To the design office

We study broiler and breeder flocks and need a small monitoring rover that patrols the litter floor among the birds. It should map them, find its own place, and nudge a sitting bird aside without running over it. We would build ten a year.

The aisles allow 750 mm of width, the turning bays 800 mm of length and the drinker lines 500 mm of height. One person lifts it over the door board, so 25 kg is the limit. It should reach 0.9 m/s and turn on the spot. The chassis must be rated to carry 23 kg of later equipment on its back; on patrol it carries nothing. We want a 24 V supply, an average draw of 90 W and one hour between charges.

The face that meets the birds should start no higher than 60 mm above the floor and reach at least 160 mm, and be wider than the wheels. Litter ridges of 40 mm must pass beneath. The face must stand a 200 N push against a post. A stop button within reach of a standing person must halt the rover within 0.5 m.

We supply the sensors and computer: a depth camera (249 x 66 mm, 70 high, 1/4-20 foot thread, 12 V), two ultrasonic beacons (42 mm square), a laser scanner (76 mm across, 41 high) and a 170 mm mini-ITX computer. The camera must look forward from at least 330 mm, the beacons stand 280 mm or more apart with nothing above them, and the scanner see 75 degrees to each side at bird height.

The houses are damp and full of fine dust and ammonia. Keep the dust off the electronics. Wheels get damaged, so one must change with hand tools.

Our workshop mills, turns, prints plastics, works wood and welds. Suppliers nearby cast, mould, forge, cut and fold sheet, spin, plate, cut gears and assemble circuit boards.

**Design reasoning**

**1. What the floor and the birds ask**

I take 21 kg as the patrol mass and 44 kg with the 23 kg load. The load sits behind the camera, 89 mm behind the middle, so a rear wheel carries 206/4 + 226/2 × (1/2 + 89/366) = 135 N. The hardest duty is turning on the spot, because tyres scrub sideways. With a grip of 0.7, each wheel then needs 0.7 × 51.5 N × 366/472 × 0.127 m = 3.5 N m empty, and up to 7.4 N m loaded.

**2. Four driven wheels, no steering**

Front wheels steered like a car's can't turn on the spot. Two driven wheels with castors can, but the castors plough litter and take weight off the driven tyres. I use four driven 254 mm tyres and run the two sides at different speeds. The track is 472 mm and the wheelbase only 366 mm, since scrub torque rises with wheelbase over track. There is no suspension; the tyres take up the floor.

**3. Gearmotors beside the axles, joined by chain**

A wheel straight on the gearbox shaft would hang 135 N on a shaft rated for 80 N. An in-line motor behind a separate axle needs 128 mm of motor and 22 mm of shaft, but only 114 mm lies between axle end and centre line. The body would grow 72 mm and the bumper with it, to 727 mm of the 750 allowed.

So each gearmotor lies 80.8 mm from its axle and drives it by 04C chain, 10 to 15 teeth:

- Speed: 122 × 10/15 = 81 rpm, or 1.08 m/s.
- Torque: 1.8 × 1.5 = 2.7 N m rated. The drivers' 5 A limit gives 6.3 N m peak.
- Need: rolling at full load with a resistance of 0.1 takes up to 1.7 N m at a rear wheel; turning empty takes 3.5 N m for some seconds.

The chain pulls 6.3 / 0.01527 = 413 N, five times the gearbox shaft's rating. The small sprocket is therefore a hollow pinion with its own two 6802 bearings in a milled fork. The nearer one takes 413 × 17.6/25.6 = 284 N of its static 1,200 N. The shaft gives torque only.

The fork slides 3 mm each way for chain tension. Two M5 bolts lock it through a slot in the body's side, and the fork shuts that slot from inside.

**4. Axles that forgive a welded body**

Each 12 mm C45 axle runs in two self-aligning 2201 bearings, one in the body's side and one in an inner wall 38.5 mm further in. These accept 1.5 degrees between a bent and a welded wall, so nothing is machined after welding. With the loaded wheel 59.5 mm outside the outer bearing and 95 N of side scrub at the tyre, bending is 135 × 59.5 + 95 × 127 = 20 N m. That is 118 MPa in the 12 mm section, well below C45's yield of about 340 MPa. But it reverses as the axle turns, and the sharp shoulder raises it locally: that corner needs a radius and a fatigue sum before release.

**5. A closed aluminium body**

A frame with panels has many joints for dust. I fold floor and sides from one 3 mm 5052 sheet, to a plan of 350 x 456 mm, and weld in end walls, inner walls and gussets. Tabs in slots set their places. Body sheets and lid weigh about 4.4 kg; in steel they would add over 8 kg and break the 25 kg limit.

The 2 mm lid rests on the sides' top edges. Foam fills the 1.4 mm gap inside its end lips. For the 226 N load, a 134 mm strip alone would see 226 × 344 / 8 = 9.7 N m, or 109 MPa, below 5052's yield of about 190 MPa.

**6. A bumper that the scanner looks through**

The face runs from 50 to 186 mm above the floor and is 655 mm wide against 554 mm over the tyres. Its shallow vee and swept wings should lead a bird outward, past the wheels.

The scanner sits behind an 11 mm slot. The slot's end limits its view to 85 degrees a side, and the inner ribs have windows for the beam. Panels, wings, ribs and brackets are printed PETG on a 4 mm aluminium shelf.

The four drives can push 4 × 6.3 / 0.127 = 198 N. Held between ribs 185 mm apart, one arm of the panel sees 200 × 185 / 4 = 9.3 N m, or 22 MPa, against about 45 for PETG printed flat.

**7. Camera and beacons above the lid**

A 65 mm square tube lifts the camera, whose lens looks out at 378 mm. A plywood bar taped on top holds the beacons 316 mm apart. They are the highest things on the rover.

**8. Power, stop and leads**

The 24 V, 4.5 Ah pack holds 108 Wh, or 1.2 hours at 90 W. It lies low in the middle, between the front and rear motors.

The stop button stands on the lid's front slope. It drops two relays, and each lays a 2.2 ohm resistor across its motor driver. Freeing the button does not restart the rover.

Motor leads stay below the deck. Battery, driver and encoder leads rise through two grommets, and those to the main switch and the converters run in clips along the deck's edges. Camera and beacon leads enter a cut-out in the rear wall, through a split rubber plate; the scanner's enters a gland in the front wall.

**9. How it is made at ten a year**

No piece earns a mould or a die.

- Body, lid, deck, shelf and inside brackets: laser-cut 5052, bent where needed.
- Axles, collars, hubs, pinions and bearing housings: turned, with milled or drilled details.
- Motor forks: milled 6061, with the gearbox face and both bearing seats cut in one set-up.
- Rim halves: spun steel, painted.
- Bumper plastics: filament printed, each laid so that it needs no support.
- Camera riser: sawn tube. Beacon bar: laser-cut plywood. Seals and battery pad: laser-cut foam. Rubber plate: punched and slit by hand from 3 mm sheet.
- Power and encoder boards: FR4 circuit boards, lacquered against damp dust.
- Bought: gearmotors, chains, axle sprockets, bearings, tyres, battery, drivers, converters, connectors, vent membrane and fasteners.

**10. Order of assembly and service**

1. Press in nuts and studs; weld the body.
2. Fit the inner bearings, then push each axle in from outside with its outer bearing, collar and sprocket.
3. Lower each fork with its gearmotor into its notch, close the chain, tension it and lock it.
4. Fit drivers, battery, converters, wall fittings and the loaded deck; plug in the leads.
5. Bolt on the bumper with its scanner.
6. Fit mast, stop button and membrane to the lid and close it. Plug in the leads at the rear and screw the rubber plate round them; plate and plugs come off again before the lid does.
7. Fit hubs and wheels.

Four M8 bolts release a wheel with its tyre still inflated, because separate studs hold the rim halves. A spanner reaches the chain bolts in the 20 mm between tyre and body.

**11. Check against the brief**

- Width 655, length 721, height 435 mm (750, 800 and 500 allowed): met when it drives straight. Turning within an 800 mm bay: missed, since a turn on the spot sweeps a circle of about 940 mm. The tyres alone sweep about 800 mm, so a smaller bumper is no cure: can the buyer make the bays 1 m long and 1 m wide, or must wheelbase, tyres and bumper all shrink?
- Mass 25 kg: to be weighed. I reckon with 21 kg, but a rough sum of the pieces comes nearer 24, so the margin is thin; a turn on the spot would then take 4.1 N m a wheel.
- 0.9 m/s: met, 1.08.
- Turning on the spot: met empty for some seconds at a time (3.5 N m, against 2.7 rated and 6.3 peak); missed with 23 kg aboard (up to 7.4 N m), when it turns in arcs: is that enough for the buyer, or must the gearmotors grow?
- 23 kg on the back: not shown. The bare strip holds a spread load but sags 19 mm, and a load in its middle gives 218 MPa, above yield. The lid needs a stiffener, then a test.
- 24 V: met. One hour: met at 90 W with a fresh pack, to be replaced below 90 Wh; the 90 W average is to be tested.
- Face from 50 to 186 mm (60 and 160 asked), wider than the wheels: met.
- Bird nudged aside: to be tested. The 8 degree vee turns it outward only if friction on the face is below tan 8° = 0.14; if not, the vee must be sharper.
- 40 mm ridges: met on firm litter; the bumper's edge is lowest, at 50 mm. If tests show the tyres sinking over 10 mm, it must rise.
- 200 N push: met by calculation in the panel between its ribs; the vee's tip, 65 mm past its rib, sees 200 × 65 = 13 N m or 30 MPa, before screw holes. Tip, wings, ribs, shelf, brackets and front wall are to be worked out and tested.
- Halt within 0.5 m: to be tested; I estimate 0.2 m with the button on the lid. By radio, each 0.1 s of delay adds 0.11 m.
- Stop button in reach of a standing person: missed; its head is about 250 mm above the floor, so one must stoop. The 500 mm height limit allows little better. Whoever is in the house must therefore carry a radio stop button, whose receiver opens the relays' circuit when it is pressed or its signal is lost; for patrols with nobody there, it hangs switched on inside the door. Its range is to be tested, and the receiver eats into the thin mass margin. Still to be worked out are the receiver's make and place, its supply and its contact in the stop loop, an aerial outside the aluminium body, and a delay of less than (0.5 - 0.2) / 1.08 = 0.28 s.
- Camera 378 mm high, beacons 316 mm apart, scanner 85 degrees a side (330, 280 and 75 asked): met.
- Dust kept out: to be tested. The rear cut-out alone would leave 64 x 29 - 3 x 36 = 1,748 mm² open round the plugs. The rubber plate laps it by 10 mm all round and fits the plugs' necks, so that only its three slits remain, 0.2 x 16 = 3 mm² at most. The lid's long edges rest on the sides without a seal, and the end walls are only stitch-welded; both need foam or sealant, then a test. The beacons' boards stand bare outside and need lacquer or a cover. The rover must not be hosed. A breathable membrane covers the 7 mm hole in the lid, which lets out any gas from the charging battery; how warm the computer then gets is to be tested.
- Wheel change with hand tools: met.
- Damp and ammonia: not shown. Ammonia cracks brass and attacks zinc, so beacon standoffs, aerial sockets, axles and the zinc-plated bolts outside need another metal or a coating, and the plywood bar varnish.

Also open: the bumper is sized for the drives' push, not for a crash at full speed, which is still to be worked out. No brake holds the rover on a slope: has the buyer any? One beacon lead hangs behind the body to about 58 mm above the floor and could snag; it must be clipped higher. One set screw carries each pinion's 4.2 N m, which needs a sum of its grip and an endurance test.

The model that follows still lacks the radio stop. I hold back its release for that, for the open points above and for the buyer's answers.

design.py (build123d, millimetres) builds the pieces and their assembly, and ends with product, the parts list, where each made piece names the folder of its shop programs. Its other words: bodies: what moves as one, the first standing still; joins: how the copies of a body hold; joints: a tree, each at 0 in the pose drawn; holds_by: the pair that keeps a setting, or hand, or load; couples: gears, screws, belts and cables; rolls: how it runs on the floor; cables: drawn only; order: each copy with the way it comes from, and how far; show: about six seconds of the product at work; along: threaded on before the wire is fixed; carries: the load of its use; yearly: how many are made in a year; spec: the ratings, loads, sizes and flows of such a product; drives: what moves each axis; tools: tool points with their payload. Part 1 of 3:

FILE: design.py
"""Poultry house monitoring rover: four chain-driven, skid-steered wheels on a welded aluminium tub.

x points to the rover's right, y forward and z up; the origin lies on the floor between the four wheels.
"""
import math

from build123d import *


# ---------------------------------------------------------------- axes
TYRE_D, TYRE_W = 254, 82
TRACK, WHEELBASE = 472, 366
AXLE_Y, AXLE_Z, WHEEL_X = WHEELBASE / 2, TYRE_D / 2, TRACK / 2
CORNERS = {"rear right": (1, -1), "front right": (1, 1), "rear left": (-1, -1), "front left": (-1, 1)}  # side, end
SIDES = (1, -1)

# ---------------------------------------------------------------- tub
PLATE, PLATE_R = 3, 4  # 5052 sheet and its inside bend radius
TUB_X, TUB_Y, TUB_Z = 175, 228, 95  # outer faces of sides, ends and floor
SIDE_IN, END_IN, FLOOR = TUB_X - PLATE, TUB_Y - PLATE, TUB_Z + PLATE
END_TOP = 198
INNER_X, INNER_TOP = 135, 158  # middle of the inner walls
INNER_IN, INNER_OUT = INNER_X - PLATE / 2, INNER_X + PLATE / 2
END_TAB, TAB_PLAY, WELD_GAP = 16, 0.3, 0.3
FLOOR_TAB, FLOOR_TABS = 30, (-160, 0, 160)
WELD_PROUD, STITCHES, STITCH = 1.4, (-143, 0, 143), 44  # at the rear, tabs and lugs stand proud and are melted down into the stitch welds
GUSSET_TOP, GUSSET_SNIPE, GUSSET_TAB = 215, 8, (144, 158)
SIDE_SLOT = (57, 108.5, 6)  # from, to, width; its far end lies behind the tyre
CUT_OUT, CUT_OUT_AT = (64, 29), (79, 148.5)
LEAD_SEAL_LAP, LEAD_SEAL_T, LEAD_HOLE, LEAD_SLIT = 10, 3, 6.8, 0.2  # rubber plate over the cut-out; its holes fit the plugs' necks at the wall
LEAD_SEAL_HOLES = [(x * (CUT_OUT[0] + LEAD_SEAL_LAP) / 2, y * (CUT_OUT[1] + LEAD_SEAL_LAP) / 2) for x in SIDES for y in SIDES]
REAR_GLAND, FRONT_GLAND = (-72, 163), (0, 160)
TOGGLE_AT = (-20, 168)
AERIALS = ((-135, 166), (-159, 166))
CHARGE_AT = (-45, 120)  # low on the front wall
PANEL_PLAY = 0.2

# ---------------------------------------------------------------- lid
SHEET, SHEET_R = 2, 2
LID_PLAY, LID_SEAL = 1.4, (340, 2)  # between each lip and its wall; length and thickness of the foam that fills it
LID_X, LID_Y, LID_TOP = 179, TUB_Y + LID_PLAY + SHEET, 265
LID_REAR, LID_FRONT, LID_KNEE, LID_LIP = -156, 58, 201, 186
LID_FLANGE, LID_RELIEF, LID_GAP = 16, 1.5, 0.6  # reliefs at the corners
LID_SCREW_X, LID_SCREW_Z, LID_SCREW_SLOT = (-152, 0, 152), 192, (5.5, 4)
LID_HOLE, LID_HOLE_D = (-68, 42), 7  # x, and the way up the rear slope
VENT_D, VENT_T = 16, 0.5  # the membrane under that hole
STOP_AT = (-30, 140)  # x, and the way down the front slope: open to a palm from above, and below the camera's view

# ---------------------------------------------------------------- axles and bearings
SHAFT_D, SHAFT_PLAY, SEAT_GRIP, SHOULDER_D = 12, 0.02, 0.01, 15
BEARING = (SHAFT_D, 17.5, 28, 32, 14)  # 2201-2RS: bore, inner ring, seal, outside, width; it takes up 1.5 degrees between the bent and the welded wall
LIP_D, BEARING_D, BEARING_W = BEARING[2:]
HOUSING_D, HOUSING_T, BOSS_D, BOSS_L, PILOT_D, PILOT_L, LIP_T = 57, 6, 40, 12, 36, 7, 1.5
HOUSING_PCD, HOUSING_SCREWS = 50, 3
BEARING_Z = LIP_T - PILOT_L  # the bearing's seat, from the housing's flange
CLIP_Z = BEARING_Z + BEARING_W
BORE_CLIP = (33.7, 1.3, 1.2)  # DIN 472 32: groove diameter, groove width, ring
SHAFT_CLIP = (11.5, 1.1, 1)  # DIN 471 12
COLLAR_D, COLLAR_L, NOSE_D, NOSE_L = 22, 10, 16.5, 2
COLLAR_SCREW_Z = (COLLAR_L + NOSE_L) / 2
KEY, KEY_SINK, KEYWAY_TOP = 4, 2.5, 7.8  # DIN 6885 for a 12 shaft
KEY_FLOOR = SHAFT_D / 2 - KEY_SINK
SHOULDER_X = TUB_X + CLIP_Z
AXLE_IN = INNER_IN - CLIP_Z - COLLAR_L - 1
LEAD_IN = 0.5

# ---------------------------------------------------------------- wheels
RIM_T, BEAD_D, RIM_R = 2, 100, 5  # 4 inch rim
RIM_BARREL, RIM_FLARE_R, RIM_FLARE, RIM_LIP = 21, 7, 75, 8
BOLT_PCD, BOLTS = 70, 4  # they hold the wheel on its hub
RIM_STUD, RIM_STUD_PCD, NUT_ROOM = 6, 66, 13  # flush studs join the rim halves; their nuts lie inside the hub's flange
VALVE_Z, VALVE_HOLE, VALVE_ANGLE = 12, 10, 225
HUB_D, HUB_L, HUB_FLANGE_D, HUB_FLANGE_T, SPIGOT_D, SPIGOT_L = 28, 29.5, 86, 12, 26, 14
RECESS_D, RECESS_Z = 21, 6.5  # the axle's end and its circlip lie sunk in the spigot
HUB_FACE = WHEEL_X - RIM_T
HUB_IN, HUB_OUT = HUB_FACE - HUB_L, HUB_FACE + RECESS_Z
HUB_SCREW_X = 214
HUB_GROOVE = HUB_OUT + 0.1  # the circlip's groove, clear of the longest hub
AXLE_OUT = HUB_OUT + 3
KEYS = ((153, 10), (221, 20))  # middle and length, for sprocket and hub
TREADS, TREAD_DEPTH, TREAD_ROW, TREAD_FILL = 36, 2.5, 10, 0.84
SIDEWALL_RIBS = ((72, 4.6), (101, 2.4), (104.5, 3.8))  # radius, and depth below the widest place
SIDEWALL_R, SHOULDER, CARCASS = 88, (112, 35), 6  # widest radius; where the tread ends; wall

# ---------------------------------------------------------------- drives
PITCH, ROLLER, LINKS, SMALL_TEETH, LARGE_TEETH, TOOTH_W = 6.35, 3.3, 38, 10, 15, 2.8  # chain 04C-1
ROLLER_SEAT, TOOTH_FLANK, TOOTH_TIP = ROLLER / 2 + 0.06, 32, 1.2
TOOTH_RELIEF = (0.8, 2.5)  # ISO 606 side relief, which leads the plates in: at the tip, and down the tooth
CENTRES, CHAIN_X = 80.8, TUB_X + BEARING_Z - COLLAR_L - TOOTH_W / 2  # the axle's sprocket lies against the outer collar
MOTOR_X, MOTOR_Y = 133, AXLE_Y - CENTRES  # the gearbox's face and axis
GEARBOX_D, GEARBOX_L, CAN_D, CAN_L, FLUX_D, ENCODER_L = 42, 45.9, 42.4, 66, 45, 16  # 42 mm planetary gearmotor
MOTOR_PCD, MOTOR_PILOT, MOTOR_PILOT_FLATS, MOTOR_PILOT_H, MOTOR_TAP = 35, 25, 23, 2, 6
MOTOR_SHAFT, MOTOR_SHAFT_L, MOTOR_FLAT, MOTOR_FLAT_L = 8, 22, 7, 12
MOTOR_CLIP = (14, 1.6)  # the shaft's circlip and shims, in front of the pilot
MOTOR_PLUG_Z, MOTOR_PLUG_R = GEARBOX_L + CAN_L + ENCODER_L / 2, 24
MOTOR_WAYS, ENCODER_WAY = (5, 9), -5  # along the row of sockets: the motor's minus and plus, and the encoder
NOTCH_D, TENSION = 46, 3  # the mount slides TENSION each way
MOUNT_L, MOUNT_H, MOUNT_CHAMFER = SIDE_IN - MOTOR_X, 2 * (AXLE_Z - FLOOR), 3
MOUNT_NOSE, MOUNT_BACK, MOUNT_TAIL = 22, 23, 52  # from the motor's axis: toward the axle, and away from it
MOUNT_PAD = 5  # the gearbox's round seat reaches through the inner wall's notch
MOUNT_GAP, MOUNT_GAP_BACK, SCREW_ACCESS = (11, 29.5), 16.5, 7.5  # the fork's gap: from and to along the axis, and its depth past it
CLAMP_Y, CLAMP_Z = (-39, 0), 20
PINION_BEARING, PINION_GAP = (15, 17.9, 22, 24, 5), 3  # 6802-2RS, and its room to the gearbox's pilot
JOURNAL_D, _, MOUNT_LIP_D, MOUNT_SEAT_D, JOURNAL_L = PINION_BEARING
JOURNALS = (MOTOR_X + MOTOR_PILOT_H + PINION_GAP - CHAIN_X, 5.5)  # where each begins, from the teeth's middle
MOUNT_SEAT_L = CHAIN_X + JOURNALS[1] + JOURNAL_L - MOTOR_X
SMALL_HUB_D, SMALL_SCREW, SMALL_SCREW_Z = 17, 5, -11
SMALL_NECK = (12.5, -7, 4.5)  # diameter, from, to: it clears the chain's plates and, on the gearbox's side, the connecting link's clip
LARGE_HUB, LARGE_SCREW_Z = (22.5, 12), 7  # diameter, and its end from the teeth's middle

# ---------------------------------------------------------------- electrics
BATTERY, PAD_T, PAD_SQUEEZE = (115, 92, 46), 6, 2
STRAP_W, STRAP_ARM_W, STRAP_FOOT, STRAP_TAB, STRAP_PLAY = 44, 30, 22, 18, 0.5
STRAP_TOP = BATTERY[2] + PAD_T - PAD_SQUEEZE + SHEET
STRAP_HOLES = [(x, y) for x in (-12, 12) for y in (-61, 61)]
DRIVER, DRIVER_X = (59, 75, 3), 96
DRIVER_HOLES = [(x, y) for x in (-24, 24) for y in (-32, 32)]
DRIVER_POWER_X, DRIVER_SIGNAL_X, DRIVER_WAY, DRIVER_TOP = -22, 24, 7, 19
CONVERTER_12, CONVERTER_12_AT = (64, 70, 30), (-60, -183)
CONVERTER_5, CONVERTER_5_AT = (44, 34, 20), (5, -183)
EAR, EAR_T, BLOCK_H, BLOCK_WAY = 14, 3, 8, 6
USB_HUB, USB_HUB_AT, USB_SOCKETS = (70, 52, 13), (77, -172, 134), (-18, 0, 18)
HUB_PORTS = {"supply": -14, "computer": 0, "scanner": 16}  # along its left side
ADAPTER_H, ADAPTER_Z, ADAPTER_PORTS = 17, USB_HUB_AT[2] + USB_HUB[2], {"supply": -20, "computer": -7}  # it lies on the hub
CAMERA_SOCKET_X, CAMERA_SHELL, CAMERA_PLUG, CAMERA_KEY = 20, (11, 9, 9), (16, 12, 22), 3
PORT_DEEP, JACK_D = 5, 6
USB_SHELL, USB_PLUG, USB_BOOT, USB_GRIP = (12, 4.5, 9), (16, 8, 22), 10, 0.04
USB_HUB_HOLES, HUB_BRACKET_W, HUB_BRACKET_FOOT = [(-25, 0), (25, 0)], 68, 23
HUB_BRACKET_HOLES = [(-22, -41), (22, -41)]
DECK, DECK_Z, PILLAR_AF = (250, 330), 168, 7
DECK_POSTS = [(x, y) for x in (-112, 112) for y in (-130, 130)]
GROMMETS, GROMMET_HOLE = ((58, 42), (-58, 42)), 30
LANE_X, LANE_CLIP_Y = 102, (-30, -100)  # a lane of leads runs along each edge of the deck
LANE_CLIP, LANE_CLIP_T, LANE_CLIP_ROOM = 19, 1.2, (12, 3.6)
BOARD_Z, BOARD_T = DECK_Z + 10, 1.6
COMPUTER, COMPUTER_AT = 170, (0, -75)
ITX_HOLES = ((6.35, 10.16), (163.83, 33.02), (6.35, 165.1), (163.83, 165.1))  # mini-ITX: holes C, F, H and J from the rear corner at the card slot
COMPUTER_HOLES = [(COMPUTER / 2 - x, y - COMPUTER / 2) for x, y in ITX_HOLES]
MODULE, MODULE_AT = (87, 50, 34), (0, 15)
IMU, IMU_AT, IMU_HOLES = (40, 32, 12), (0, 42), [(-15, 0), (15, 0)]
POWER_BOARD, POWER_AT = (120, 76), (-40, 112)
POWER_HOLES = [(x, y) for x in (-55, 0, 55) for y in (-33, 33)]
POWER_PLUGS = {  # first pin and kind
    "battery": (-46, -22, "XT60"), "switch": (-38.8, 9, "XT60"), "stop": (-2, 26, "PH2"), "charge": (-31, 28, "VH2"),
    "left driver": (-23, -14, "XT30"), "right driver": (18, -14, "XT30"), "12 V": (31, -22, "VH2"), "5 V": (43, -22, "VH2"),
    "stop sense": (32, 26, "XH3")}
ENCODER_BOARD, ENCODER_AT = (70, 70), (64, 112)
ENCODER_HOLES = [(x, y) for x in (-30.5, 30.5) for y in (-30.5, 30.5)]
ENCODER_PLUGS = {  # middles
    "front left": (-20, 21), "front right": (-20, 7), "rear left": (-20, -7), "rear right": (-20, -21),
    "computer": (8, 29), "left driver": (28, -4), "right driver": (28, -16), "stop sense": (28, 6)}
PLUGS = {  # what stands above the socket, the socket's height, and the wires: count, spacing, diameter
    "XT60": ((15.5, 8.1, 8), 10.1, (2, 7.2, 3.5)), "XT30": ((10.2, 5.2, 6), 10.1, (2, 5, 3)), "VH2": ((7.9, 6.8, 4), 11.2, (2, 3.96, 2)),
    "XH2": ((7.3, 5.7, 2.8), 7.1, (2, 2.5, 1.8)), "XH3": ((9.8, 5.7, 2.8), 7.1, (3, 2.5, 1.8)), "XH4": ((12.3, 5.7, 2.8), 7.1, (4, 2.5, 1.8)),
    "PH2": ((5.8, 4.5, 2), 7.1, (2, 2, 1.5))}

# ---------------------------------------------------------------- wall fittings
GLAND_D, GLAND_AF, GLAND_H, GLAND_THREAD, GLAND_SEAL = 32, 37, 38, 11, 24  # M32 x 1.5
GLAND_WAYS, GLAND_WAY_D, GLAND_WAY_R = 4, 5, 6.5  # holes in its seal
GLAND_SEAL_L, GLAND_PIN_L = 14, 10  # pins stop the spare holes from behind
TOGGLE_D, TOGGLE_BUSH, TOGGLE_PIVOT, TOGGLE_TILT, TOGGLE_DEEP = 12, 12, 7.8, 13, 28  # M12 x 1
STOP_D, STOP_THREAD, STOP_RISE, STOP_TRAVEL, STOP_COLLAR, STOP_HEAD = 22, 13, 39, 5, (29.5, 11), (40, 19)
STOP_HOLE, STOP_NUT, STOP_DEEP, STOP_BLOCK, STOP_WAY = 22.3, (29, 6), 47, (10, 38), (8, 6)  # wire ways: from the block's back, and depth
CHARGE_D, CHARGE_FRONT, CHARGE_BACK, CHARGE_BORE, CHARGE_PINS, CHARGE_CUP = 16, 11.5, 7.5, 13.2, 7.6, 4.5  # GX16
CHARGE_CAP, NUT_PANEL = (19, 5, 1.5), 2  # cap: diameter, thread, top; the nut is drawn for a panel this thick
SMA_D, SMA_L, SMA_DEEP, SMA_NUT = 6.35, 11, 9, 2  # RP-SMA, 1/4-36
AERIAL_OUT, AERIAL_H = 32, 123

# ---------------------------------------------------------------- sensor mast
MAST_Y = 11
RISER_L, RISER, RISER_WALL, RISER_R = 152, 65, 3, 1
RISER_HOLES, RISER_ACCESS = [(x, y) for x in (-62, 62) for y in (-18, 18)], 12
TRIPOD_D, TRIPOD_L = 6.35, 9.5  # 1/4-20 UNC
CAMERA, CAMERA_TOP = (249, 66, 43), 70
CAMERA_FAN, CAMERA_LEAD_X = (56, 8), -43
CAMERA_Z = LID_TOP + RISER
BAR, BAR_Y, BAR_Z = (364, 46, 3), 4, CAMERA_Z + CAMERA_TOP
BEACON_X, BEACON, BEACON_LIFT = 158, 42, 5
BEACON_HOLES = [(x, y) for x in (-18, 18) for y in (-18, 18)]
BEACON_Z = BAR_Z + BAR[2] + BEACON_LIFT
FERRITE, FERRITE_AT, FERRITE_WAY = (17, 36), (-75, -124, 284), (-0.08, -0.8, -0.6)
CAMERA_LEAD_D = 6

# ---------------------------------------------------------------- bumper
BUMPER_Y, BUMPER_Z, BUMPER_H, BUMPER_T, VEE = 404, 118, 136, 7, 8  # back of the apex, middle height
PANEL_L, SEAM, SCAN_SLOT = 265, 0.2, (235, 11)
WING_CORNER, WING_TURN, WING_R, WING_L, WING_T, WING_LAP = 305, 66, 30, 91, 6, 29
CELL, CELL_RIB, CELL_DEPTH = 11, 1.6, 0.6  # honeycomb on the front
CELL_FIELDS = ((5, SCAN_SLOT[0]), (246, PANEL_L))  # plain strips lie at the middle and at the slot's end
RIB, RIB_T, RIB_WEB, RIB_FOOT_SCREWS = (26, 38, 92), 6, 5, (17, 31)
YOKE, YOKE_HEEL, YOKE_WINDOW, YOKE_FOOT_SCREWS = (26, 68, 92), 50, (38, 14), (17, 54)  # the inner ribs; window: depth and height
INNER_RIB, OUTER_RIB = (65, 0), (250, WING_T)  # along the panel and behind it
RIB_SCREW_Z, LAP_SCREW_Z = (-14, 14, 48), -48  # from the bumper's middle
SHELF_T, SHELF_Z, SHELF_X, SHELF_NECK, SHELF_REAR = 4, 87, 263, 142, 321  # top face; half widths; behind the outer ribs
SHELF_WINDOW, SHELF_WINDOW_Y = (110, 56), 276
BRACKET, BRACKET_X, BRACKET_T, BRACKET_RIB = (62, 95, 87), 104, 8, 6
BRACKET_BOLT_Z, BRACKET_SCREW_Y = (118, 163), (42, 80)
SCANNER_D, SCANNER_H, SCANNER_Y = 76, 41, 358
SCANNER_HOLES = [(x, y) for x in (-20, 20) for y in (-20, 20)]

# ---------------------------------------------------------------- standard fasteners
# Every screw, set screw and bolt that has no lock nut carries a nylon locking patch (DIN 267-28); its thread is drawn plain
FLANGE_BOLT = (5, 16, 11.8, 1, 5.4)  # DIN 6921: thread, length, flange, its edge, head
CLEAR = {2: 2.4, 3: 3.4, 4: 4.5, 5: 5.5, 6: 6.6, 8: 9}
CAP_HEAD = {2: (3.8, 1.5), 3: (5.5, 2.5), 4: (7, 3), 5: (8.5, 4), TRIPOD_D: (9.5, 4.8)}  # head, key
BUTTON_HEAD = {3: (5.7, 1.65, 2), 4: (7.6, 2.2, 2.5), 5: (9.5, 2.75, 3)}  # head, height, key
HEXAGON = {3: (5.5, 2), 4: (7, 2.8), 5: (8, 3.5), 6: (10, 4), 8: (13, 5.3)}  # across flats, height
LOCK_NUT = {3: (2.4, 4), 4: (3.2, 5), 6: (5.2, 7)}  # height of the hexagon, and overall
WASHER = {3: (3.2, 9, 0.8), 5: (5.3, 10, 1), 6: (6.4, 12, 1.6)}  # the M3 one is a large one, for rubber
CLINCH = {3: (4.2, 6.3, 1.5), 4: (5.4, 7.9, 2), 5: (6.4, 8.7, 2), 6: (8.7, 11, 4)}  # shank, body, height
INSERT_D, INSERT_L, INSERT_HOLE = 5, 4, 5  # M4, short

UP, DOWN = (Align.CENTER, Align.CENTER, Align.MIN), (Align.CENTER, Align.CENTER, Align.MAX)
ZENITH, NADIR = (0, 0, 1), (0, 0, -1)


# ================================================================ places
def seat(at, out=ZENITH, x=None):
    """The place of a piece whose z axis points along out."""
    return Plane(origin=at, x_dir=x, z_dir=out).location


def on_axle(side, end, x):
    """On an axle, x from the middle: z points outward, and x toward the keys."""
    return seat((side * x, end * AXLE_Y, AXLE_Z), (side, 0, 0), (0, end, 0))


def on_motor(side, end, x, toward=ZENITH):
    return seat((side * x, end * MOTOR_Y, AXLE_Z), (side, 0, 0), toward)


def on_wall(end, x, z, depth=0):
    """On the outer face of an end wall, or depth behind it; z points outward."""
    return seat((x, end * (TUB_Y - depth), z), (0, end, 0), (-end, 0, 0))


def on_slope(x, down):
    """On the lid's front slope, down from its upper edge; z points outward, and y to the right."""
    way = Vector(0, LID_Y - LID_FRONT, LID_KNEE - LID_TOP).normalized()
    return seat(Vector(x, LID_FRONT, LID_TOP) + way * down, Vector(1, 0, 0).cross(way), -way)


def on_rear_slope(x, up):
    """On the lid's rear slope, up from its lower edge; z points outward."""
    way = Vector(0, LID_REAR + LID_Y, LID_TOP - LID_KNEE).normalized()
    return seat(Vector(x, -LID_Y, LID_KNEE) + way * up, Vector(1, 0, 0).cross(way), (1, 0, 0))


def on_bumper(side):
    """On the back of a bumper half: x runs outward along it, and z forward."""
    c, s = math.cos(math.radians(VEE)), math.sin(math.radians(VEE))
    return seat((0, BUMPER_Y, BUMPER_Z), (side * s, c, 0), (side * c, -s, 0))


def behind_bumper(side, along, back=0, high=0):
    """Behind a bumper half, and high above its middle; z points to the rear."""
    return on_bumper(side) * Pos(along, -side * high, -back) * Rot(180, 0, 0)


def on_rib(side, along, back):
    """On the shelf; y points away from the panel."""
    at = behind_bumper(side, along, back).position
    return Pos(at.X, at.Y, SHELF_Z) * Rot(0, 0, 180 - side * VEE)


def power_pin(plug, pin=None):
    """Where a lead enters its socket on the power board, or the socket's middle."""
    x, y, kind = POWER_PLUGS[plug]
    _, socket, (pins, spacing, _) = PLUGS[kind]
    return (POWER_AT[0] + x + ((pins - 1) / 2 if pin is None else pin) * spacing, POWER_AT[1] + y, BOARD_Z + BOARD_T + socket)


def encoder_socket(plug):
    return (*around(ENCODER_AT, [ENCODER_PLUGS[plug]])[0], BOARD_Z + BOARD_T + PLUGS["XH4"][1])


def rear_socket(x, z):
    """The mouth of a socket of hub or adapter, behind the rear cut-out."""
    return Vector(USB_HUB_AT[0] + x, USB_HUB_AT[1] - USB_HUB[1] / 2, z)


def around(centre, offsets):
    return [(centre[0] + x, centre[1] + y) for x, y in offsets]


def ring(pcd, count, start=0):
    return [(pcd / 2 * math.cos(a), pcd / 2 * math.sin(a)) for a in (math.radians(start + 360 * k / count) for k in range(count))]


HOUSING_HOLES = ring(HOUSING_PCD, HOUSING_SCREWS)
WALL_HOLES = [p for end in SIDES for p in around((end * AXLE_Y, AXLE_Z), ring(HOUSING_PCD, HOUSING_SCREWS, 90))]
MOTOR_HOLES, BOLT_HOLES, RIM_STUDS = ring(MOTOR_PCD, 4, 45), ring(BOLT_PCD, BOLTS), ring(RIM_STUD_PCD, BOLTS, 45)
CLAMP_HOLES = [(y, s * CLAMP_Z) for s in SIDES for y in CLAMP_Y]  # two rows, so that one mount serves all four corners
DRIVER_STUDS = [p for side in SIDES for p in around((side * DRIVER_X, 0), DRIVER_HOLES)]
NUT_STUDS = [*[(x, y, SHEET) for x, y in STRAP_HOLES + around(USB_HUB_AT, HUB_BRACKET_HOLES)],  # x, y, what the nut clamps
             *[(CONVERTER_12_AT[0] + s * (CONVERTER_12[0] + EAR) / 2, CONVERTER_12_AT[1], EAR_T) for s in SIDES],
             *[(CONVERTER_5_AT[0], CONVERTER_5_AT[1] + s * (CONVERTER_5[0] + EAR) / 2, EAR_T) for s in SIDES]]
FLOOR_STUDS = [p[:2] for p in NUT_STUDS] + DECK_POSTS
BOARD_POSTS = around(COMPUTER_AT, COMPUTER_HOLES) + around(POWER_AT, POWER_HOLES) + around(ENCODER_AT, ENCODER_HOLES) + around(IMU_AT, IMU_HOLES)
BRACKET_SCREWS = [(side * BRACKET_X, TUB_Y + y) for side in SIDES for y in BRACKET_SCREW_Y]
YOKES, RIBS = ([on_rib(side, *place) for side in SIDES] for place in (INNER_RIB, OUTER_RIB))
RIB_FEET = [tuple((rib * Pos(0, y)).position)[:2] for ribs, screws in ((YOKES, YOKE_FOOT_SCREWS), (RIBS, RIB_FOOT_SCREWS)) for rib in ribs for y in screws]
FACE_HOLES = (*RIB_SCREW_Z, LAP_SCREW_Z)


# ================================================================ outlines shared by several pieces
def offset_line(points, distance):
    """An open polyline, moved to its right by distance."""
    points = [Vector(p) for p in points]
    normals = [(b - a).normalized().cross(Vector(ZENITH)) for a, b in zip(points, points[1:])]
    pairs = zip([normals[0], *normals], [*normals, normals[-1]])
    return [p + (m + n) * (distance / (1 + m.dot(n))) for p, (m, n) in zip(points, pairs)]


def bent_strip(points, thickness, radius):
    """Section of a sheet that lies to the right of a polyline, with this inside radius at every bend."""
    left, right = offset_line(points, 0), offset_line(points, thickness)
    with BuildSketch() as strip:
        with BuildLine():
            Polyline(*left, *right[::-1], close=True)
        make_face()
        for k in range(1, len(left) - 1):
            turns_right = (left[k] - left[k - 1]).cross(left[k + 1] - left[k]).Z < 0
            for corner, outside in ((left[k], turns_right), (right[k], not turns_right)):
                fillet(strip.vertices().sort_by_distance(corner)[0], radius + thickness * outside)
    return strip.sketch


LID_LINE = [(-LID_Y, LID_LIP), (-LID_Y, LID_KNEE), (LID_REAR, LID_TOP), (LID_FRONT, LID_TOP), (LID_Y, LID_KNEE), (LID_Y, LID_LIP)]


def honeycomb(start, stop):
    """The cells of the bumper's face between two places along it; half cells end the field."""
    columns, rows = round((stop - start) / (CELL * math.cos(math.radians(30)))), int(BUMPER_H / CELL)
    cells = lambda some: [(start + (stop - start) * i / columns, j * CELL / 2) for i in some for j in range(-rows, rows + 1) if (i + j) % 2 == 0]
    with BuildSketch() as comb:
        with Locations(*cells((0, columns))):
            RegularPolygon((CELL - CELL_RIB) / 2, 6, major_radius=False)
        with Locations(((start + stop) / 2, 0)):
            Rectangle(stop - start, 2 * BUMPER_H, mode=Mode.INTERSECT)
        with Locations(*cells(range(1, columns))):
            RegularPolygon((CELL - CELL_RIB) / 2, 6, major_radius=False)
    return comb.sketch


# ================================================================ chassis
def make_tub():
    """Floor and both sides, bent from one blank."""
    with BuildPart() as tub:
        with BuildSketch(Plane.XZ):
            add(bent_strip([(TUB_X, LID_TOP), (TUB_X, TUB_Z), (-TUB_X, TUB_Z), (-TUB_X, LID_TOP)], PLATE, PLATE_R))
        extrude(amount=TUB_Y, both=True)
        with BuildSketch(Plane.YZ) as side:  # the sides carry the lid on their top edges
            with BuildLine():
                Polyline((-LID_Y + SHEET, 0), *offset_line(LID_LINE, SHEET)[1:-1], (LID_Y - SHEET, 0), close=True)
            make_face()
            fillet(side.vertices().filter_by(lambda v: v.Y > 0), 2 * SHEET_R)
        extrude(amount=LID_X, both=True, mode=Mode.INTERSECT)
        with BuildSketch(Plane.YZ):
            with Locations((AXLE_Y, AXLE_Z), (-AXLE_Y, AXLE_Z)):
                Circle((PILOT_D + PANEL_PLAY) / 2)
            with Locations(*WALL_HOLES):
                Circle(CLINCH[4][0] / 2)
            with Locations(*[(end * (SIDE_SLOT[0] + SIDE_SLOT[1]) / 2, AXLE_Z + CLAMP_Z) for end in SIDES]):
                SlotOverall(SIDE_SLOT[1] - SIDE_SLOT[0], SIDE_SLOT[2])  # for the motor mount, which shuts it from inside
        extrude(amount=LID_X, both=True, mode=Mode.SUBTRACT)
        with BuildSketch(Plane.XY.offset(TUB_Z)):
            with Locations(*[(x, -TUB_Y) for x in STITCHES]):
                RectangleRounded(STITCH, 2 * WELD_PROUD, 1)
        extrude(amount=PLATE)
        with BuildSketch(Plane.XY.offset(TUB_Z)):
            with Locations(*[(s * INNER_X, y) for s in SIDES for y in FLOOR_TABS]):
                Rectangle(PLATE + TAB_PLAY, FLOOR_TAB + TAB_PLAY)
            with Locations(*[(s * sum(GUSSET_TAB) / 2, 0) for s in SIDES]):
                Rectangle(GUSSET_TAB[1] - GUSSET_TAB[0] + TAB_PLAY, PLATE + TAB_PLAY)
            with Locations(*DRIVER_STUDS):
                Circle(3 / 2)
            with Locations(*FLOOR_STUDS):
                Circle(4 / 2)
        extrude(amount=PLATE, mode=Mode.SUBTRACT)
    return tub.part


def end_wall_outline():
    """What both end walls share, seen from outside."""
    with BuildSketch() as wall:
        with Locations((0, (FLOOR + END_TOP) / 2)):
            Rectangle(2 * (SIDE_IN - WELD_GAP), END_TOP - FLOOR)
        fillet(wall.vertices().group_by(Axis.Y)[0], PLATE_R + 0.5)
        with Locations((INNER_X, AXLE_Z), (-INNER_X, AXLE_Z)):
            Rectangle(PLATE + TAB_PLAY, END_TAB + TAB_PLAY, mode=Mode.SUBTRACT)
        with Locations(*[(x, LID_SCREW_Z) for x in LID_SCREW_X]):
            Circle(CLINCH[3][0] / 2, mode=Mode.SUBTRACT)
    return wall.sketch


def make_rear_wall():
    with BuildPart() as wall:
        with BuildSketch():
            add(end_wall_outline())
            with Locations(CUT_OUT_AT):
                RectangleRounded(*CUT_OUT, 1.5, mode=Mode.SUBTRACT)
            for places, d in (([REAR_GLAND], GLAND_D + PANEL_PLAY), ([TOGGLE_AT], TOGGLE_D + PANEL_PLAY), (AERIALS, SMA_D + PANEL_PLAY), (around(CUT_OUT_AT, LEAD_SEAL_HOLES), CLINCH[3][0])):
                with Locations(*places):
                    Circle(d / 2, mode=Mode.SUBTRACT)
        extrude(amount=PLATE)
    return wall.part


def make_front_wall():
    bolts = [(s * BRACKET_X, z) for s in SIDES for z in BRACKET_BOLT_Z]
    with BuildPart() as wall:
        with BuildSketch():
            add(end_wall_outline())
            for places, d in (([FRONT_GLAND], GLAND_D + PANEL_PLAY), ([CHARGE_AT], CHARGE_D + PANEL_PLAY), (bolts, CLINCH[6][0])):
                with Locations(*places):
                    Circle(d / 2, mode=Mode.SUBTRACT)
        extrude(amount=PLATE)
    return wall.part


def make_inner_wall():
    """Carries the inner bearings; tabs locate it in floor and end walls."""
    with BuildPart() as wall:
        with BuildSketch():
            with Locations((0, (FLOOR + INNER_TOP) / 2)):
                Rectangle(2 * END_IN, INNER_TOP - FLOOR)
            with Locations((0, AXLE_Z)):
                Rectangle(2 * TUB_Y, END_TAB)
            with Locations((-TUB_Y, AXLE_Z)):
                RectangleRounded(2 * WELD_PROUD, END_TAB, 1)
            with Locations(*[(y, FLOOR) for y in FLOOR_TABS]):
                Rectangle(FLOOR_TAB, 2 * PLATE)
            with Locations((AXLE_Y, AXLE_Z), (-AXLE_Y, AXLE_Z)):
                Circle((PILOT_D + PANEL_PLAY) / 2, mode=Mode.SUBTRACT)
            with Locations(*WALL_HOLES):
                Circle(CLINCH[4][0] / 2, mode=Mode.SUBTRACT)
            with Locations((MOTOR_Y, AXLE_Z), (-MOTOR_Y, AXLE_Z)):
                with Locations((0, NOTCH_D / 2)):  # the gearmotor drops in from above
                    RectangleRounded(NOTCH_D + 2 * TENSION, 2 * NOTCH_D, NOTCH_D / 2, mode=Mode.SUBTRACT)
        extrude(amount=PLATE)
    return wall.part


def make_gusset():
    side = SIDE_IN - WELD_GAP
    with BuildPart() as gusset:
        with BuildSketch():
            Polygon((INNER_OUT, FLOOR), (side - GUSSET_SNIPE, FLOOR), (side, FLOOR + GUSSET_SNIPE), (side, GUSSET_TOP),
                    (side - GUSSET_SNIPE, GUSSET_TOP), (INNER_OUT, INNER_TOP), align=None)
            with Locations((sum(GUSSET_TAB) / 2, FLOOR)):
                Rectangle(GUSSET_TAB[1] - GUSSET_TAB[0], 2 * PLATE)  # locates it in the floor
        extrude(amount=PLATE / 2, both=True)
    return gusset.part


def make_lid():
    """Flat top, two slopes and two lips; each of the three panels has a flange on both sides."""
    line = [Vector(0, y, z) for y, z in LID_LINE]
    ways = [(b - a).normalized() for a, b in zip(line, line[1:])]
    mitres = [math.tan(math.radians(u.get_angle(v)) / 2) for u, v in zip(ways, ways[1:])]
    bend = SHEET + SHEET_R
    web = LID_X - bend - LID_RELIEF
    with BuildPart() as lid:
        with BuildSketch(Plane.YZ):
            add(bent_strip(LID_LINE, SHEET, SHEET_R))
        extrude(amount=web, both=True)
        for k in (1, 2, 3):
            length = (line[k + 1] - line[k]).length
            start, stop = bend * mitres[k - 1] + LID_GAP, length - bend * mitres[k] - LID_GAP
            low_start = LID_FLANGE * mitres[k - 1] + LID_GAP if k > 1 else start
            low_stop = length - LID_FLANGE * mitres[k] - LID_GAP if k < 3 else stop
            with BuildPart(mode=Mode.PRIVATE) as flanges:
                with BuildSketch(Plane(line[k], x_dir=(1, 0, 0), z_dir=ways[k])):
                    add(bent_strip([(LID_X, LID_FLANGE), (LID_X, 0), (web, 0)], SHEET, SHEET_R))
                    mirror(about=Plane.YZ)
                extrude(amount=length)
                with BuildSketch(Plane(line[k], x_dir=ways[k], z_dir=(-1, 0, 0))):  # mitred where two flanges meet
                    Polygon((start, -1), (stop, -1), (stop, bend), (low_stop, LID_FLANGE), (low_start, LID_FLANGE), (start, bend), align=None)
                extrude(amount=LID_X + 1, both=True, mode=Mode.INTERSECT)
            add(flanges.part)
        with BuildSketch(Plane.XZ):
            with Locations(*[(x, LID_SCREW_Z) for x in LID_SCREW_X]):
                SlotOverall(*LID_SCREW_SLOT, rotation=90)
        extrude(amount=LID_Y, both=True, mode=Mode.SUBTRACT)
        with BuildSketch(Plane.XY.offset(LID_TOP)):
            with Locations(*around((0, MAST_Y), RISER_HOLES)):
                Circle(CLEAR[4] / 2)
        extrude(amount=-SHEET, mode=Mode.SUBTRACT)
        with BuildSketch(Plane(line[1], x_dir=(1, 0, 0), z_dir=Vector(1, 0, 0).cross(ways[1]))):
            with Locations(LID_HOLE):
                Circle(LID_HOLE_D / 2)
        extrude(amount=-SHEET, mode=Mode.SUBTRACT)
        with Locations(on_slope(*STOP_AT)):
            Cylinder(STOP_HOLE / 2, SHEET, align=DOWN, mode=Mode.SUBTRACT)
    return lid.part


def make_lid_seal():
    """Stuck inside a lip; it shuts the gap that the bends' scatter needs."""
    with BuildPart() as seal:
        with BuildSketch():
            RectangleRounded(LID_SEAL[0], END_TOP - LID_LIP, 1)
            with Locations(*[(x, 0) for x in LID_SCREW_X]):
                Circle(LID_SCREW_SLOT[0] / 2, mode=Mode.SUBTRACT)
        extrude(amount=LID_SEAL[1])
    return seal.part


def make_lead_seal():
    """Lies over the rear cut-out, round the necks of the three plugs. A slit from each hole lets it slip over the lead, and a screw holds every flap."""
    wide, high = CUT_OUT[0] + 2 * LEAD_SEAL_LAP, CUT_OUT[1] + 2 * LEAD_SEAL_LAP
    hub_z, adapter_z = USB_HUB_AT[2] + USB_HUB[2] / 2, ADAPTER_Z + ADAPTER_H / 2
    necks = [(USB_HUB_AT[0] + x - CUT_OUT_AT[0], z - CUT_OUT_AT[1]) for x, z in ((USB_SOCKETS[0], hub_z), (USB_SOCKETS[1], hub_z), (CAMERA_SOCKET_X, adapter_z))]
    slits = ((wide, LEAD_SLIT, (Align.MAX, Align.CENTER)), (LEAD_SLIT, high, (Align.CENTER, Align.MAX)), (LEAD_SLIT, high, (Align.CENTER, Align.MIN)))
    with BuildPart() as seal:
        with BuildSketch():
            RectangleRounded(wide, high, 3)
            for neck, (x, y, align) in zip(necks, slits):
                with Locations(neck):
                    Circle(LEAD_HOLE / 2, mode=Mode.SUBTRACT)
                    Rectangle(x, y, align=align, mode=Mode.SUBTRACT)
            with Locations(*LEAD_SEAL_HOLES):
                Circle(CLEAR[3] / 2, mode=Mode.SUBTRACT)
        extrude(amount=LEAD_SEAL_T)
    return seal.part


# ================================================================ axles
def make_bearing_housing():
    """z = 0 lies on the wall; the bearing is held between the lip and a circlip."""
    groove_d, groove_w, _ = BORE_CLIP
    with BuildPart() as housing:
        Cylinder(HOUSING_D / 2, HOUSING_T, align=UP)
        Cylinder(BOSS_D / 2, BOSS_L, align=UP)
        Cylinder(PILOT_D / 2, PILOT_L, align=DOWN)
        Cylinder(LIP_D / 2, 2 * PILOT_L, mode=Mode.SUBTRACT)
        with Locations((0, 0, BEARING_Z)):
            Cylinder(BEARING_D / 2, BOSS_L - BEARING_Z, align=UP, mode=Mode.SUBTRACT)  # H7 for a 2201
        chamfer(housing.edges().group_by(Axis.Z)[-1] + housing.edges().group_by(Axis.Z)[0].sort_by(SortBy.RADIUS)[-1:], LEAD_IN)
        with Locations((0, 0, CLIP_Z)):
            Cylinder(groove_d / 2, groove_w, align=UP, mode=Mode.SUBTRACT)
        with Locations(*HOUSING_HOLES):
            Cylinder(CLEAR[4] / 2, HOUSING_T, align=UP, mode=Mode.SUBTRACT)
    return housing.part


def make_axle():
    """z counts from the rover's middle."""
    groove_d, groove_w, _ = SHAFT_CLIP
    steps = ((SHAFT_D - SHAFT_PLAY, AXLE_IN, AXLE_OUT), (SHAFT_D + SEAT_GRIP, SHOULDER_X - BEARING_W, SHOULDER_X), (SHOULDER_D, SHOULDER_X, HUB_IN))
    with BuildPart() as axle:
        for d, start, stop in steps:
            with Locations((0, 0, start)):
                Cylinder(d / 2, stop - start, align=UP)
        chamfer(axle.edges().group_by(Axis.Z)[0] + axle.edges().group_by(Axis.Z)[-1], LEAD_IN)
        with BuildSketch(Plane.XY.offset(HUB_GROOVE)):
            Circle(SHAFT_D)
            Circle(groove_d / 2, mode=Mode.SUBTRACT)
        extrude(amount=groove_w, mode=Mode.SUBTRACT)
        with BuildSketch(Plane.YZ.offset(KEY_FLOOR)):
            for middle, length in KEYS:
                with Locations((0, middle)):
                    SlotOverall(length, KEY, rotation=90)
        extrude(amount=KEY, mode=Mode.SUBTRACT)
    return axle.part


def make_collar():
    """The nose, at z = 0, bears on a bearing's inner ring only."""
    with BuildPart() as collar:
        Cylinder(NOSE_D / 2, NOSE_L, align=UP)
        with Locations((0, 0, NOSE_L)):
            Cylinder(COLLAR_D / 2, COLLAR_L - NOSE_L, align=UP)
        Cylinder(SHAFT_D / 2, COLLAR_L, align=UP, mode=Mode.SUBTRACT)
        chamfer(collar.edges().group_by(Axis.Z)[-1] + collar.edges().group_by(Axis.Z)[0].sort_by(SortBy.RADIUS)[:1], LEAD_IN)
        with Locations(seat((0, 0, COLLAR_SCREW_Z), (1, 0, 0))):
            Cylinder(4 / 2, COLLAR_D, align=UP, mode=Mode.SUBTRACT)  # M4
    return collar.part


def make_hub():
    """The wheel lies on z = 0, centred by the spigot and clocked by its nuts."""
    with BuildPart() as hub:
        Cylinder(HUB_D / 2, HUB_L, align=DOWN)
        Cylinder(HUB_FLANGE_D / 2, HUB_FLANGE_T, align=DOWN)
        Cylinder(SPIGOT_D / 2, SPIGOT_L, align=UP)
        Cylinder(SHAFT_D / 2, 2 * HUB_L, mode=Mode.SUBTRACT)
        with Locations((0, 0, RECESS_Z)):
            Cylinder(RECESS_D / 2, SPIGOT_L, align=UP, mode=Mode.SUBTRACT)
        rounds = hub.edges().filter_by(GeomType.CIRCLE)
        chamfer(rounds.group_by(Axis.Z)[0] + rounds.group_by(Axis.Z)[-1] + rounds.group_by(SortBy.RADIUS)[-1], LEAD_IN)
        with Locations((KEYWAY_TOP / 2, 0, 0)):
            Box(KEYWAY_TOP, KEY, 2 * HUB_L, mode=Mode.SUBTRACT)
        with Locations(*BOLT_HOLES):
            Cylinder(8 / 2, HUB_FLANGE_T, align=DOWN, mode=Mode.SUBTRACT)  # M8
        with Locations(*RIM_STUDS):
            Cylinder(NUT_ROOM / 2, HUB_FLANGE_T, align=DOWN, mode=Mode.SUBTRACT)
        with Locations(seat((0, 0, HUB_SCREW_X - HUB_FACE), (1, 0, 0))):
            Cylinder(5 / 2, HUB_D, align=UP, mode=Mode.SUBTRACT)  # M5, over the key
    return hub.part


def make_motor_mount():
    """A fork that carries the gearmotor on z = 0, and its sprocket between two bearings; the axle lies toward +x.
    It slides on the tub's floor, and its outer cheek is bolted over the slot in the tub's side."""
    inner, outer = MOUNT_GAP
    with BuildPart() as mount:
        with BuildSketch(Plane.XZ):
            Polygon((-MOUNT_BACK, MOUNT_PAD), (MOUNT_NOSE, MOUNT_PAD), (MOUNT_NOSE, inner), (-MOUNT_GAP_BACK, inner), (-MOUNT_GAP_BACK, outer), (MOUNT_NOSE, outer),
                    (MOUNT_NOSE, MOUNT_L), (-MOUNT_TAIL, MOUNT_L), (-MOUNT_TAIL, outer), (-MOUNT_BACK, outer), align=None)
        extrude(amount=MOUNT_H / 2, both=True)
        chamfer(mount.edges().filter_by(Axis.X).group_by(Axis.Z)[-1], MOUNT_CHAMFER)  # clears the tub's bend
        Cylinder(GEARBOX_D / 2, MOUNT_PAD, align=UP)
        Cylinder(MOUNT_LIP_D / 2, MOUNT_L, align=UP, mode=Mode.SUBTRACT)
        Cylinder(MOUNT_SEAT_D / 2, MOUNT_SEAT_L, align=UP, mode=Mode.SUBTRACT)  # H7 for both 6802, bored in line
        Cylinder((MOTOR_PILOT + PANEL_PLAY) / 2, MOTOR_PILOT_H + PINION_GAP, align=UP, mode=Mode.SUBTRACT)
        chamfer(mount.edges().filter_by(GeomType.CIRCLE).group_by(Axis.Z)[0].sort_by(SortBy.RADIUS)[0], LEAD_IN)
        with Locations(*MOTOR_HOLES):
            Cylinder(CLEAR[4] / 2, inner, align=UP, mode=Mode.SUBTRACT)
        with Locations((0, 0, MOUNT_L)):
            with Locations(*MOTOR_HOLES):
                Cylinder(SCREW_ACCESS / 2, MOUNT_L - outer, align=DOWN, mode=Mode.SUBTRACT)
            with Locations(*CLAMP_HOLES):
                Cylinder(5 / 2, MOUNT_L - outer, align=DOWN, mode=Mode.SUBTRACT)  # M5
    return mount.part


def pitch_radius(teeth):
    return PITCH / 2 / math.sin(math.pi / teeth)


def toothed_disc(teeth, first_gap):
    r, flank = pitch_radius(teeth), math.radians(TOOTH_FLANK)
    heel = (r - ROLLER_SEAT * math.sin(flank), ROLLER_SEAT * math.cos(flank))
    toe = (heel[0] + ROLLER * math.cos(flank), heel[1] + ROLLER * math.sin(flank))
    with BuildSketch() as gap:
        with BuildLine():
            ThreePointArc(heel, (r - ROLLER_SEAT, 0), (heel[0], -heel[1]))
            Polyline((heel[0], -heel[1]), (toe[0], -toe[1]), toe, heel)
        make_face()
    with BuildSketch() as disc:
        Circle(r + TOOTH_TIP)
        with PolarLocations(0, teeth, first_gap):
            add(gap.sketch, mode=Mode.SUBTRACT)
    return disc.sketch


def side_relief(teeth):
    """What is turned off both sides of the teeth, as radius and height."""
    tip, flank = pitch_radius(teeth) + TOOTH_TIP, TOOTH_W / 2
    with BuildSketch() as relief:
        Polygon((tip - TOOTH_RELIEF[1], flank), (tip, flank - TOOTH_RELIEF[0]), (tip + 1, flank), align=None)
        mirror(about=Plane.XZ)
    return relief.sketch


def make_motor_sprocket():
    """A hollow pinion with a journal at each end, so that the gearbox's shaft only turns it. The teeth are centred on z = 0."""
    neck_d, neck_from, neck_to = SMALL_NECK
    start, stop = JOURNALS[0], JOURNALS[1] + JOURNAL_L
    steps = ((JOURNAL_D + SEAT_GRIP, start, start + JOURNAL_L), (SMALL_HUB_D, start + JOURNAL_L, neck_from), (neck_d, neck_from, neck_to),
             (SMALL_HUB_D, neck_to, JOURNALS[1]), (JOURNAL_D + SEAT_GRIP, JOURNALS[1], stop))
    with BuildPart() as pinion:
        for d, low, high in steps:
            with Locations((0, 0, low)):
                Cylinder(d / 2, high - low, align=UP)
        with BuildSketch():
            add(toothed_disc(SMALL_TEETH, 90))
        extrude(amount=TOOTH_W / 2, both=True)
        with BuildSketch(Plane.XZ):
            add(side_relief(SMALL_TEETH))
        revolve(axis=Axis.Z, mode=Mode.SUBTRACT)
        Cylinder(MOTOR_SHAFT / 2, 2 * MOUNT_L, mode=Mode.SUBTRACT)
        chamfer(pinion.edges().group_by(Axis.Z)[0] + pinion.edges().group_by(Axis.Z)[-1], LEAD_IN)
        with Locations(seat((0, 0, SMALL_SCREW_Z), (1, 0, 0))):
            Cylinder(SMALL_SCREW / 2, SMALL_HUB_D, align=UP, mode=Mode.SUBTRACT)  # M5, over the shaft's flat
    return pinion.part


# ================================================================ wheels
FLARE = math.radians(RIM_FLARE)
RIM_KNEE = (BEAD_D / 2, RIM_BARREL + RIM_FLARE_R * math.tan(FLARE / 2))
RIM_EDGE = (BEAD_D / 2 + RIM_FLARE_R * (1 - math.cos(FLARE)) + RIM_LIP * math.sin(FLARE), RIM_BARREL + RIM_FLARE_R * math.sin(FLARE) + RIM_LIP * math.cos(FLARE))
RIM_BORE = SPIGOT_D + 0.6  # room for the powder coat


def rim_section():
    """Disc, bead seat and flared flange of a rim half, as radius and height."""
    line = [RIM_EDGE, RIM_KNEE, (BEAD_D / 2, 0), (RIM_BORE / 2, 0)]
    tyre_side, open_side = offset_line(line, 0), offset_line(line, RIM_T)
    with BuildSketch() as section:
        with BuildLine():
            Polyline(*tyre_side, *open_side[::-1], close=True)
        make_face()
        for corner, radius in ((tyre_side[1], RIM_FLARE_R), (open_side[1], RIM_FLARE_R + RIM_T), (tyre_side[2], RIM_R), (open_side[2], RIM_R - RIM_T)):
            fillet(section.vertices().sort_by_distance(corner)[0], radius)
    return section.sketch


def drilled_rim(stud_hole):
    with BuildPart() as rim:
        with BuildSketch(Plane.XZ):
            add(rim_section())
        revolve(axis=Axis.Z)
        for holes, d in ((BOLT_HOLES, CLEAR[8]), (RIM_STUDS, stud_hole)):
            with Locations(*holes):
                Cylinder(d / 2, RIM_T, align=UP, mode=Mode.SUBTRACT)
    return rim.part


def make_inner_rim():
    return drilled_rim(CLEAR[RIM_STUD])


def make_outer_rim():
    with BuildPart() as rim:
        add(drilled_rim(RIM_STUD))
        with Locations(Rot(0, 0, VALVE_ANGLE) * seat((0, 0, VALVE_Z), (1, 0, 0))):
            Cylinder(VALVE_HOLE / 2, BEAD_D, align=UP, mode=Mode.SUBTRACT)
    return rim.part


def tyre_section(crown):
    """The tyre's outline as radius and width, with the crown at this radius."""
    lower = lambda p: (p[0], -p[1])
    shoulder = (SHOULDER[0] - (TYRE_D / 2 - crown), SHOULDER[1] - (TYRE_D / 2 - crown) / 2)
    with BuildSketch() as section:
        with BuildLine():
            FilletPolyline(lower(RIM_EDGE), lower(RIM_KNEE), RIM_KNEE, RIM_EDGE, radius=RIM_FLARE_R)
            ThreePointArc(RIM_EDGE, (SIDEWALL_R, TYRE_W / 2), shoulder)
            ThreePointArc(shoulder, (crown, 0), lower(shoulder))
            ThreePointArc(lower(shoulder), (SIDEWALL_R, -TYRE_W / 2), lower(RIM_EDGE))
        make_face()
    return section.sketch


def air_section(wall):
    """The room inside the tyre, less wall."""
    inner, outer = BEAD_D / 2 + 2 + wall, TYRE_D / 2 - TREAD_DEPTH - CARCASS - wall
    with BuildSketch() as section:
        with Locations(((inner + outer) / 2, 0)):
            RectangleRounded(outer - inner, TYRE_W - 2 * (CARCASS + wall), (outer - inner) / 2 - 1)
    return section.sketch

def make_tyre():
    """Diamond tread: five staggered rows of zigzag blocks between two rows of shoulder lugs."""
    step, half = 360 / TREADS, math.pi * TYRE_D / TREADS / 2
    zigzag = [Vector(p).rotate(Axis.Z, a) for a in range(0, 360, 90) for p in ((1, 0), (0.42, 0.32), (0.58, 0.68))]
    block = [(TREAD_FILL * half * p.X, TREAD_FILL * TREAD_ROW * p.Y) for p in zigzag]
    lug = [(half * x, TREAD_ROW * y) for x, y in ((0, 2.2), (0.72, 3), (0.68, 3.7), (-0.68, 3.7), (-0.72, 3))]
    with BuildPart() as pitch:
        for turn, rows in ((0, (-2, 0, 2)), (step / 2, (-1, 1)), (step, (-2, 0, 2))):
            with BuildSketch(Plane.YZ.rotated((0, 0, turn)).offset(TYRE_D / 2 + 1)):
                with Locations(*[(0, row * TREAD_ROW) for row in rows]):
                    Polygon(*block, align=None)
                if len(rows) == 2:
                    Polygon(*lug, align=None)
                    mirror(about=Plane.XZ)
            extrude(amount=SHOULDER[0] - TYRE_D / 2 - 7)
        with BuildSketch(Plane.XZ):
            add(tyre_section(TYRE_D / 2))
            add(air_section(-1), mode=Mode.SUBTRACT)
        revolve(axis=Axis.Z, revolution_arc=step, mode=Mode.INTERSECT)
        with BuildSketch(Plane.XZ):
            add(tyre_section(TYRE_D / 2 - TREAD_DEPTH))
            with Locations(*[(r, s * (TYRE_W / 2 - drop)) for r, drop in SIDEWALL_RIBS for s in SIDES]):
                Circle(1)
            add(air_section(0), mode=Mode.SUBTRACT)
            with Locations((BEAD_D / 2, 0)):
                Rectangle(24, 34, mode=Mode.SUBTRACT)  # open between the beads
        revolve(axis=Axis.Z, revolution_arc=step)
    first, *others = [place * pitch.part.solid() for place in PolarLocations(0, TREADS)]
    with BuildPart() as tyre:
        add(first.fuse(*others, glue=True, tol=0.001))
    return tyre.part


def make_inner_tube():
    stem = BEAD_D / 2 - 11
    with BuildPart() as tube:
        with BuildSketch(Plane.XZ):
            add(air_section(0.1))
        revolve(axis=Axis.Z)
        with Locations(seat((stem, 0, VALVE_Z), (1, 0, 0))):
            Cylinder(4, 20, align=UP)  # valve, through the rim
        with Locations((stem, 0, VALVE_Z - 4.5)):
            Cylinder(4.2, 26, align=UP)  # bent outward, with its cap
        with BuildSketch(Plane.XZ):
            add(air_section(1.6))
        revolve(axis=Axis.Z, mode=Mode.SUBTRACT)
    return tube.part


# ================================================================ brackets inside
def make_battery_clamp():
    """A hat over the battery, with a tab at each of its other two sides; z = 0 is the floor."""
    leg, tab = BATTERY[1] / 2 + STRAP_PLAY + SHEET, BATTERY[0] / 2 + STRAP_PLAY + SHEET
    with BuildPart() as clamp:
        with BuildSketch(Plane.YZ):
            add(bent_strip([(-leg - STRAP_FOOT, SHEET), (-leg, SHEET), (-leg, STRAP_TOP), (leg, STRAP_TOP), (leg, SHEET), (leg + STRAP_FOOT, SHEET)], SHEET, SHEET_R))
        extrude(amount=STRAP_W / 2, both=True)
        with BuildSketch(Plane.XZ):
            add(bent_strip([(-tab, STRAP_TOP - STRAP_TAB), (-tab, STRAP_TOP), (tab, STRAP_TOP), (tab, STRAP_TOP - STRAP_TAB)], SHEET, SHEET_R))
        extrude(amount=STRAP_ARM_W / 2, both=True)
        with Locations(*STRAP_HOLES):
            Cylinder(CLEAR[4] / 2, SHEET, align=UP, mode=Mode.SUBTRACT)
    return clamp.part


def make_battery_pad():
    with BuildPart() as pad:
        with BuildSketch():
            RectangleRounded(STRAP_W - 4, BATTERY[1] - 12, 4)
        extrude(amount=PAD_T)
    return pad.part


def make_hub_bracket():
    """Lifts USB hub and camera adapter to the rear cut-out; z = 0 is the floor."""
    top, rear = USB_HUB_AT[2] - FLOOR, -USB_HUB[1] / 2
    with BuildPart() as bracket:
        with BuildSketch(Plane.YZ):
            add(bent_strip([(rear - HUB_BRACKET_FOOT, SHEET), (rear, SHEET), (rear, top), (-rear, top)], SHEET, SHEET_R))
        extrude(amount=HUB_BRACKET_W / 2, both=True)
        for holes, d in ((HUB_BRACKET_HOLES, CLEAR[4]), (USB_HUB_HOLES, CLEAR[3])):
            with Locations(*holes):
                Cylinder(d / 2, top, align=UP, mode=Mode.SUBTRACT)
    return bracket.part


def make_deck():
    with BuildPart() as deck:
        with BuildSketch():
            RectangleRounded(*DECK, 10)
            for holes, d in ((DECK_POSTS, CLEAR[4]), (BOARD_POSTS, CLINCH[3][0]), (GROMMETS, GROMMET_HOLE)):
                with Locations(*holes):
                    Circle(d / 2, mode=Mode.SUBTRACT)
        extrude(amount=SHEET)
    return deck.part


def bare_board(size, holes):
    with BuildPart() as board:
        with BuildSketch():
            RectangleRounded(*size, 3)
            with Locations(*holes):
                Circle(3.2 / 2, mode=Mode.SUBTRACT)
        extrude(amount=BOARD_T)
    return board.part


def make_power_board():
    """Fuses, the two drive relays with their brake resistors, and a keyed socket for every power lead."""
    return bare_board(POWER_BOARD, POWER_HOLES)


def make_encoder_board():
    """Counts the four encoders and passes the computer's commands to the drivers."""
    return bare_board(ENCODER_BOARD, ENCODER_HOLES)


# ================================================================ sensor mast
def make_riser():
    with BuildPart() as riser:
        with BuildSketch(Plane.YZ):
            with Locations((0, RISER / 2)):
                RectangleRounded(RISER, RISER, RISER_R)
                Rectangle(RISER - 2 * RISER_WALL, RISER - 2 * RISER_WALL, mode=Mode.SUBTRACT)
        extrude(amount=RISER_L / 2, both=True)
        with Locations(*RISER_HOLES):
            Cylinder(CLEAR[4] / 2, RISER_WALL, align=UP, mode=Mode.SUBTRACT)
        Cylinder(RISER_ACCESS / 2, RISER_WALL, align=UP, mode=Mode.SUBTRACT)  # way in for the tripod screw and its key
        Cylinder(CLEAR[6] / 2, RISER, align=UP, mode=Mode.SUBTRACT)
    return riser.part


def make_beacon_bar():
    with BuildPart() as bar:
        with BuildSketch():
            RectangleRounded(*BAR[:2], 2)
            with Locations(*[p for s in SIDES for p in around((s * BEACON_X, 0), BEACON_HOLES)]):
                Circle(CLEAR[2] / 2, mode=Mode.SUBTRACT)
        extrude(amount=BAR[2])
    return bar.part


# ================================================================ bumper
def make_bumper_panel():
    """Half of the bumper's face, alike above and below the scanner's slot so that it serves both sides. It is screwed from behind."""
    with BuildPart() as panel:
        with BuildSketch():
            with Locations((SEAM, 0)):
                Rectangle(PANEL_L - SEAM, BUMPER_H, align=(Align.MIN, Align.CENTER))
            RectangleRounded(2 * SCAN_SLOT[0], SCAN_SLOT[1], 2, mode=Mode.SUBTRACT)
        extrude(amount=BUMPER_T)
        with Locations(*[(along, y) for along, _ in (INNER_RIB, OUTER_RIB) for y in FACE_HOLES]):
            Cylinder(INSERT_D / 2, INSERT_HOLE, align=UP, mode=Mode.SUBTRACT)
        with BuildSketch(Plane.XY.offset(BUMPER_T)):
            for field in CELL_FIELDS:
                add(honeycomb(*field))
        extrude(amount=-CELL_DEPTH, mode=Mode.SUBTRACT)
    return panel.part
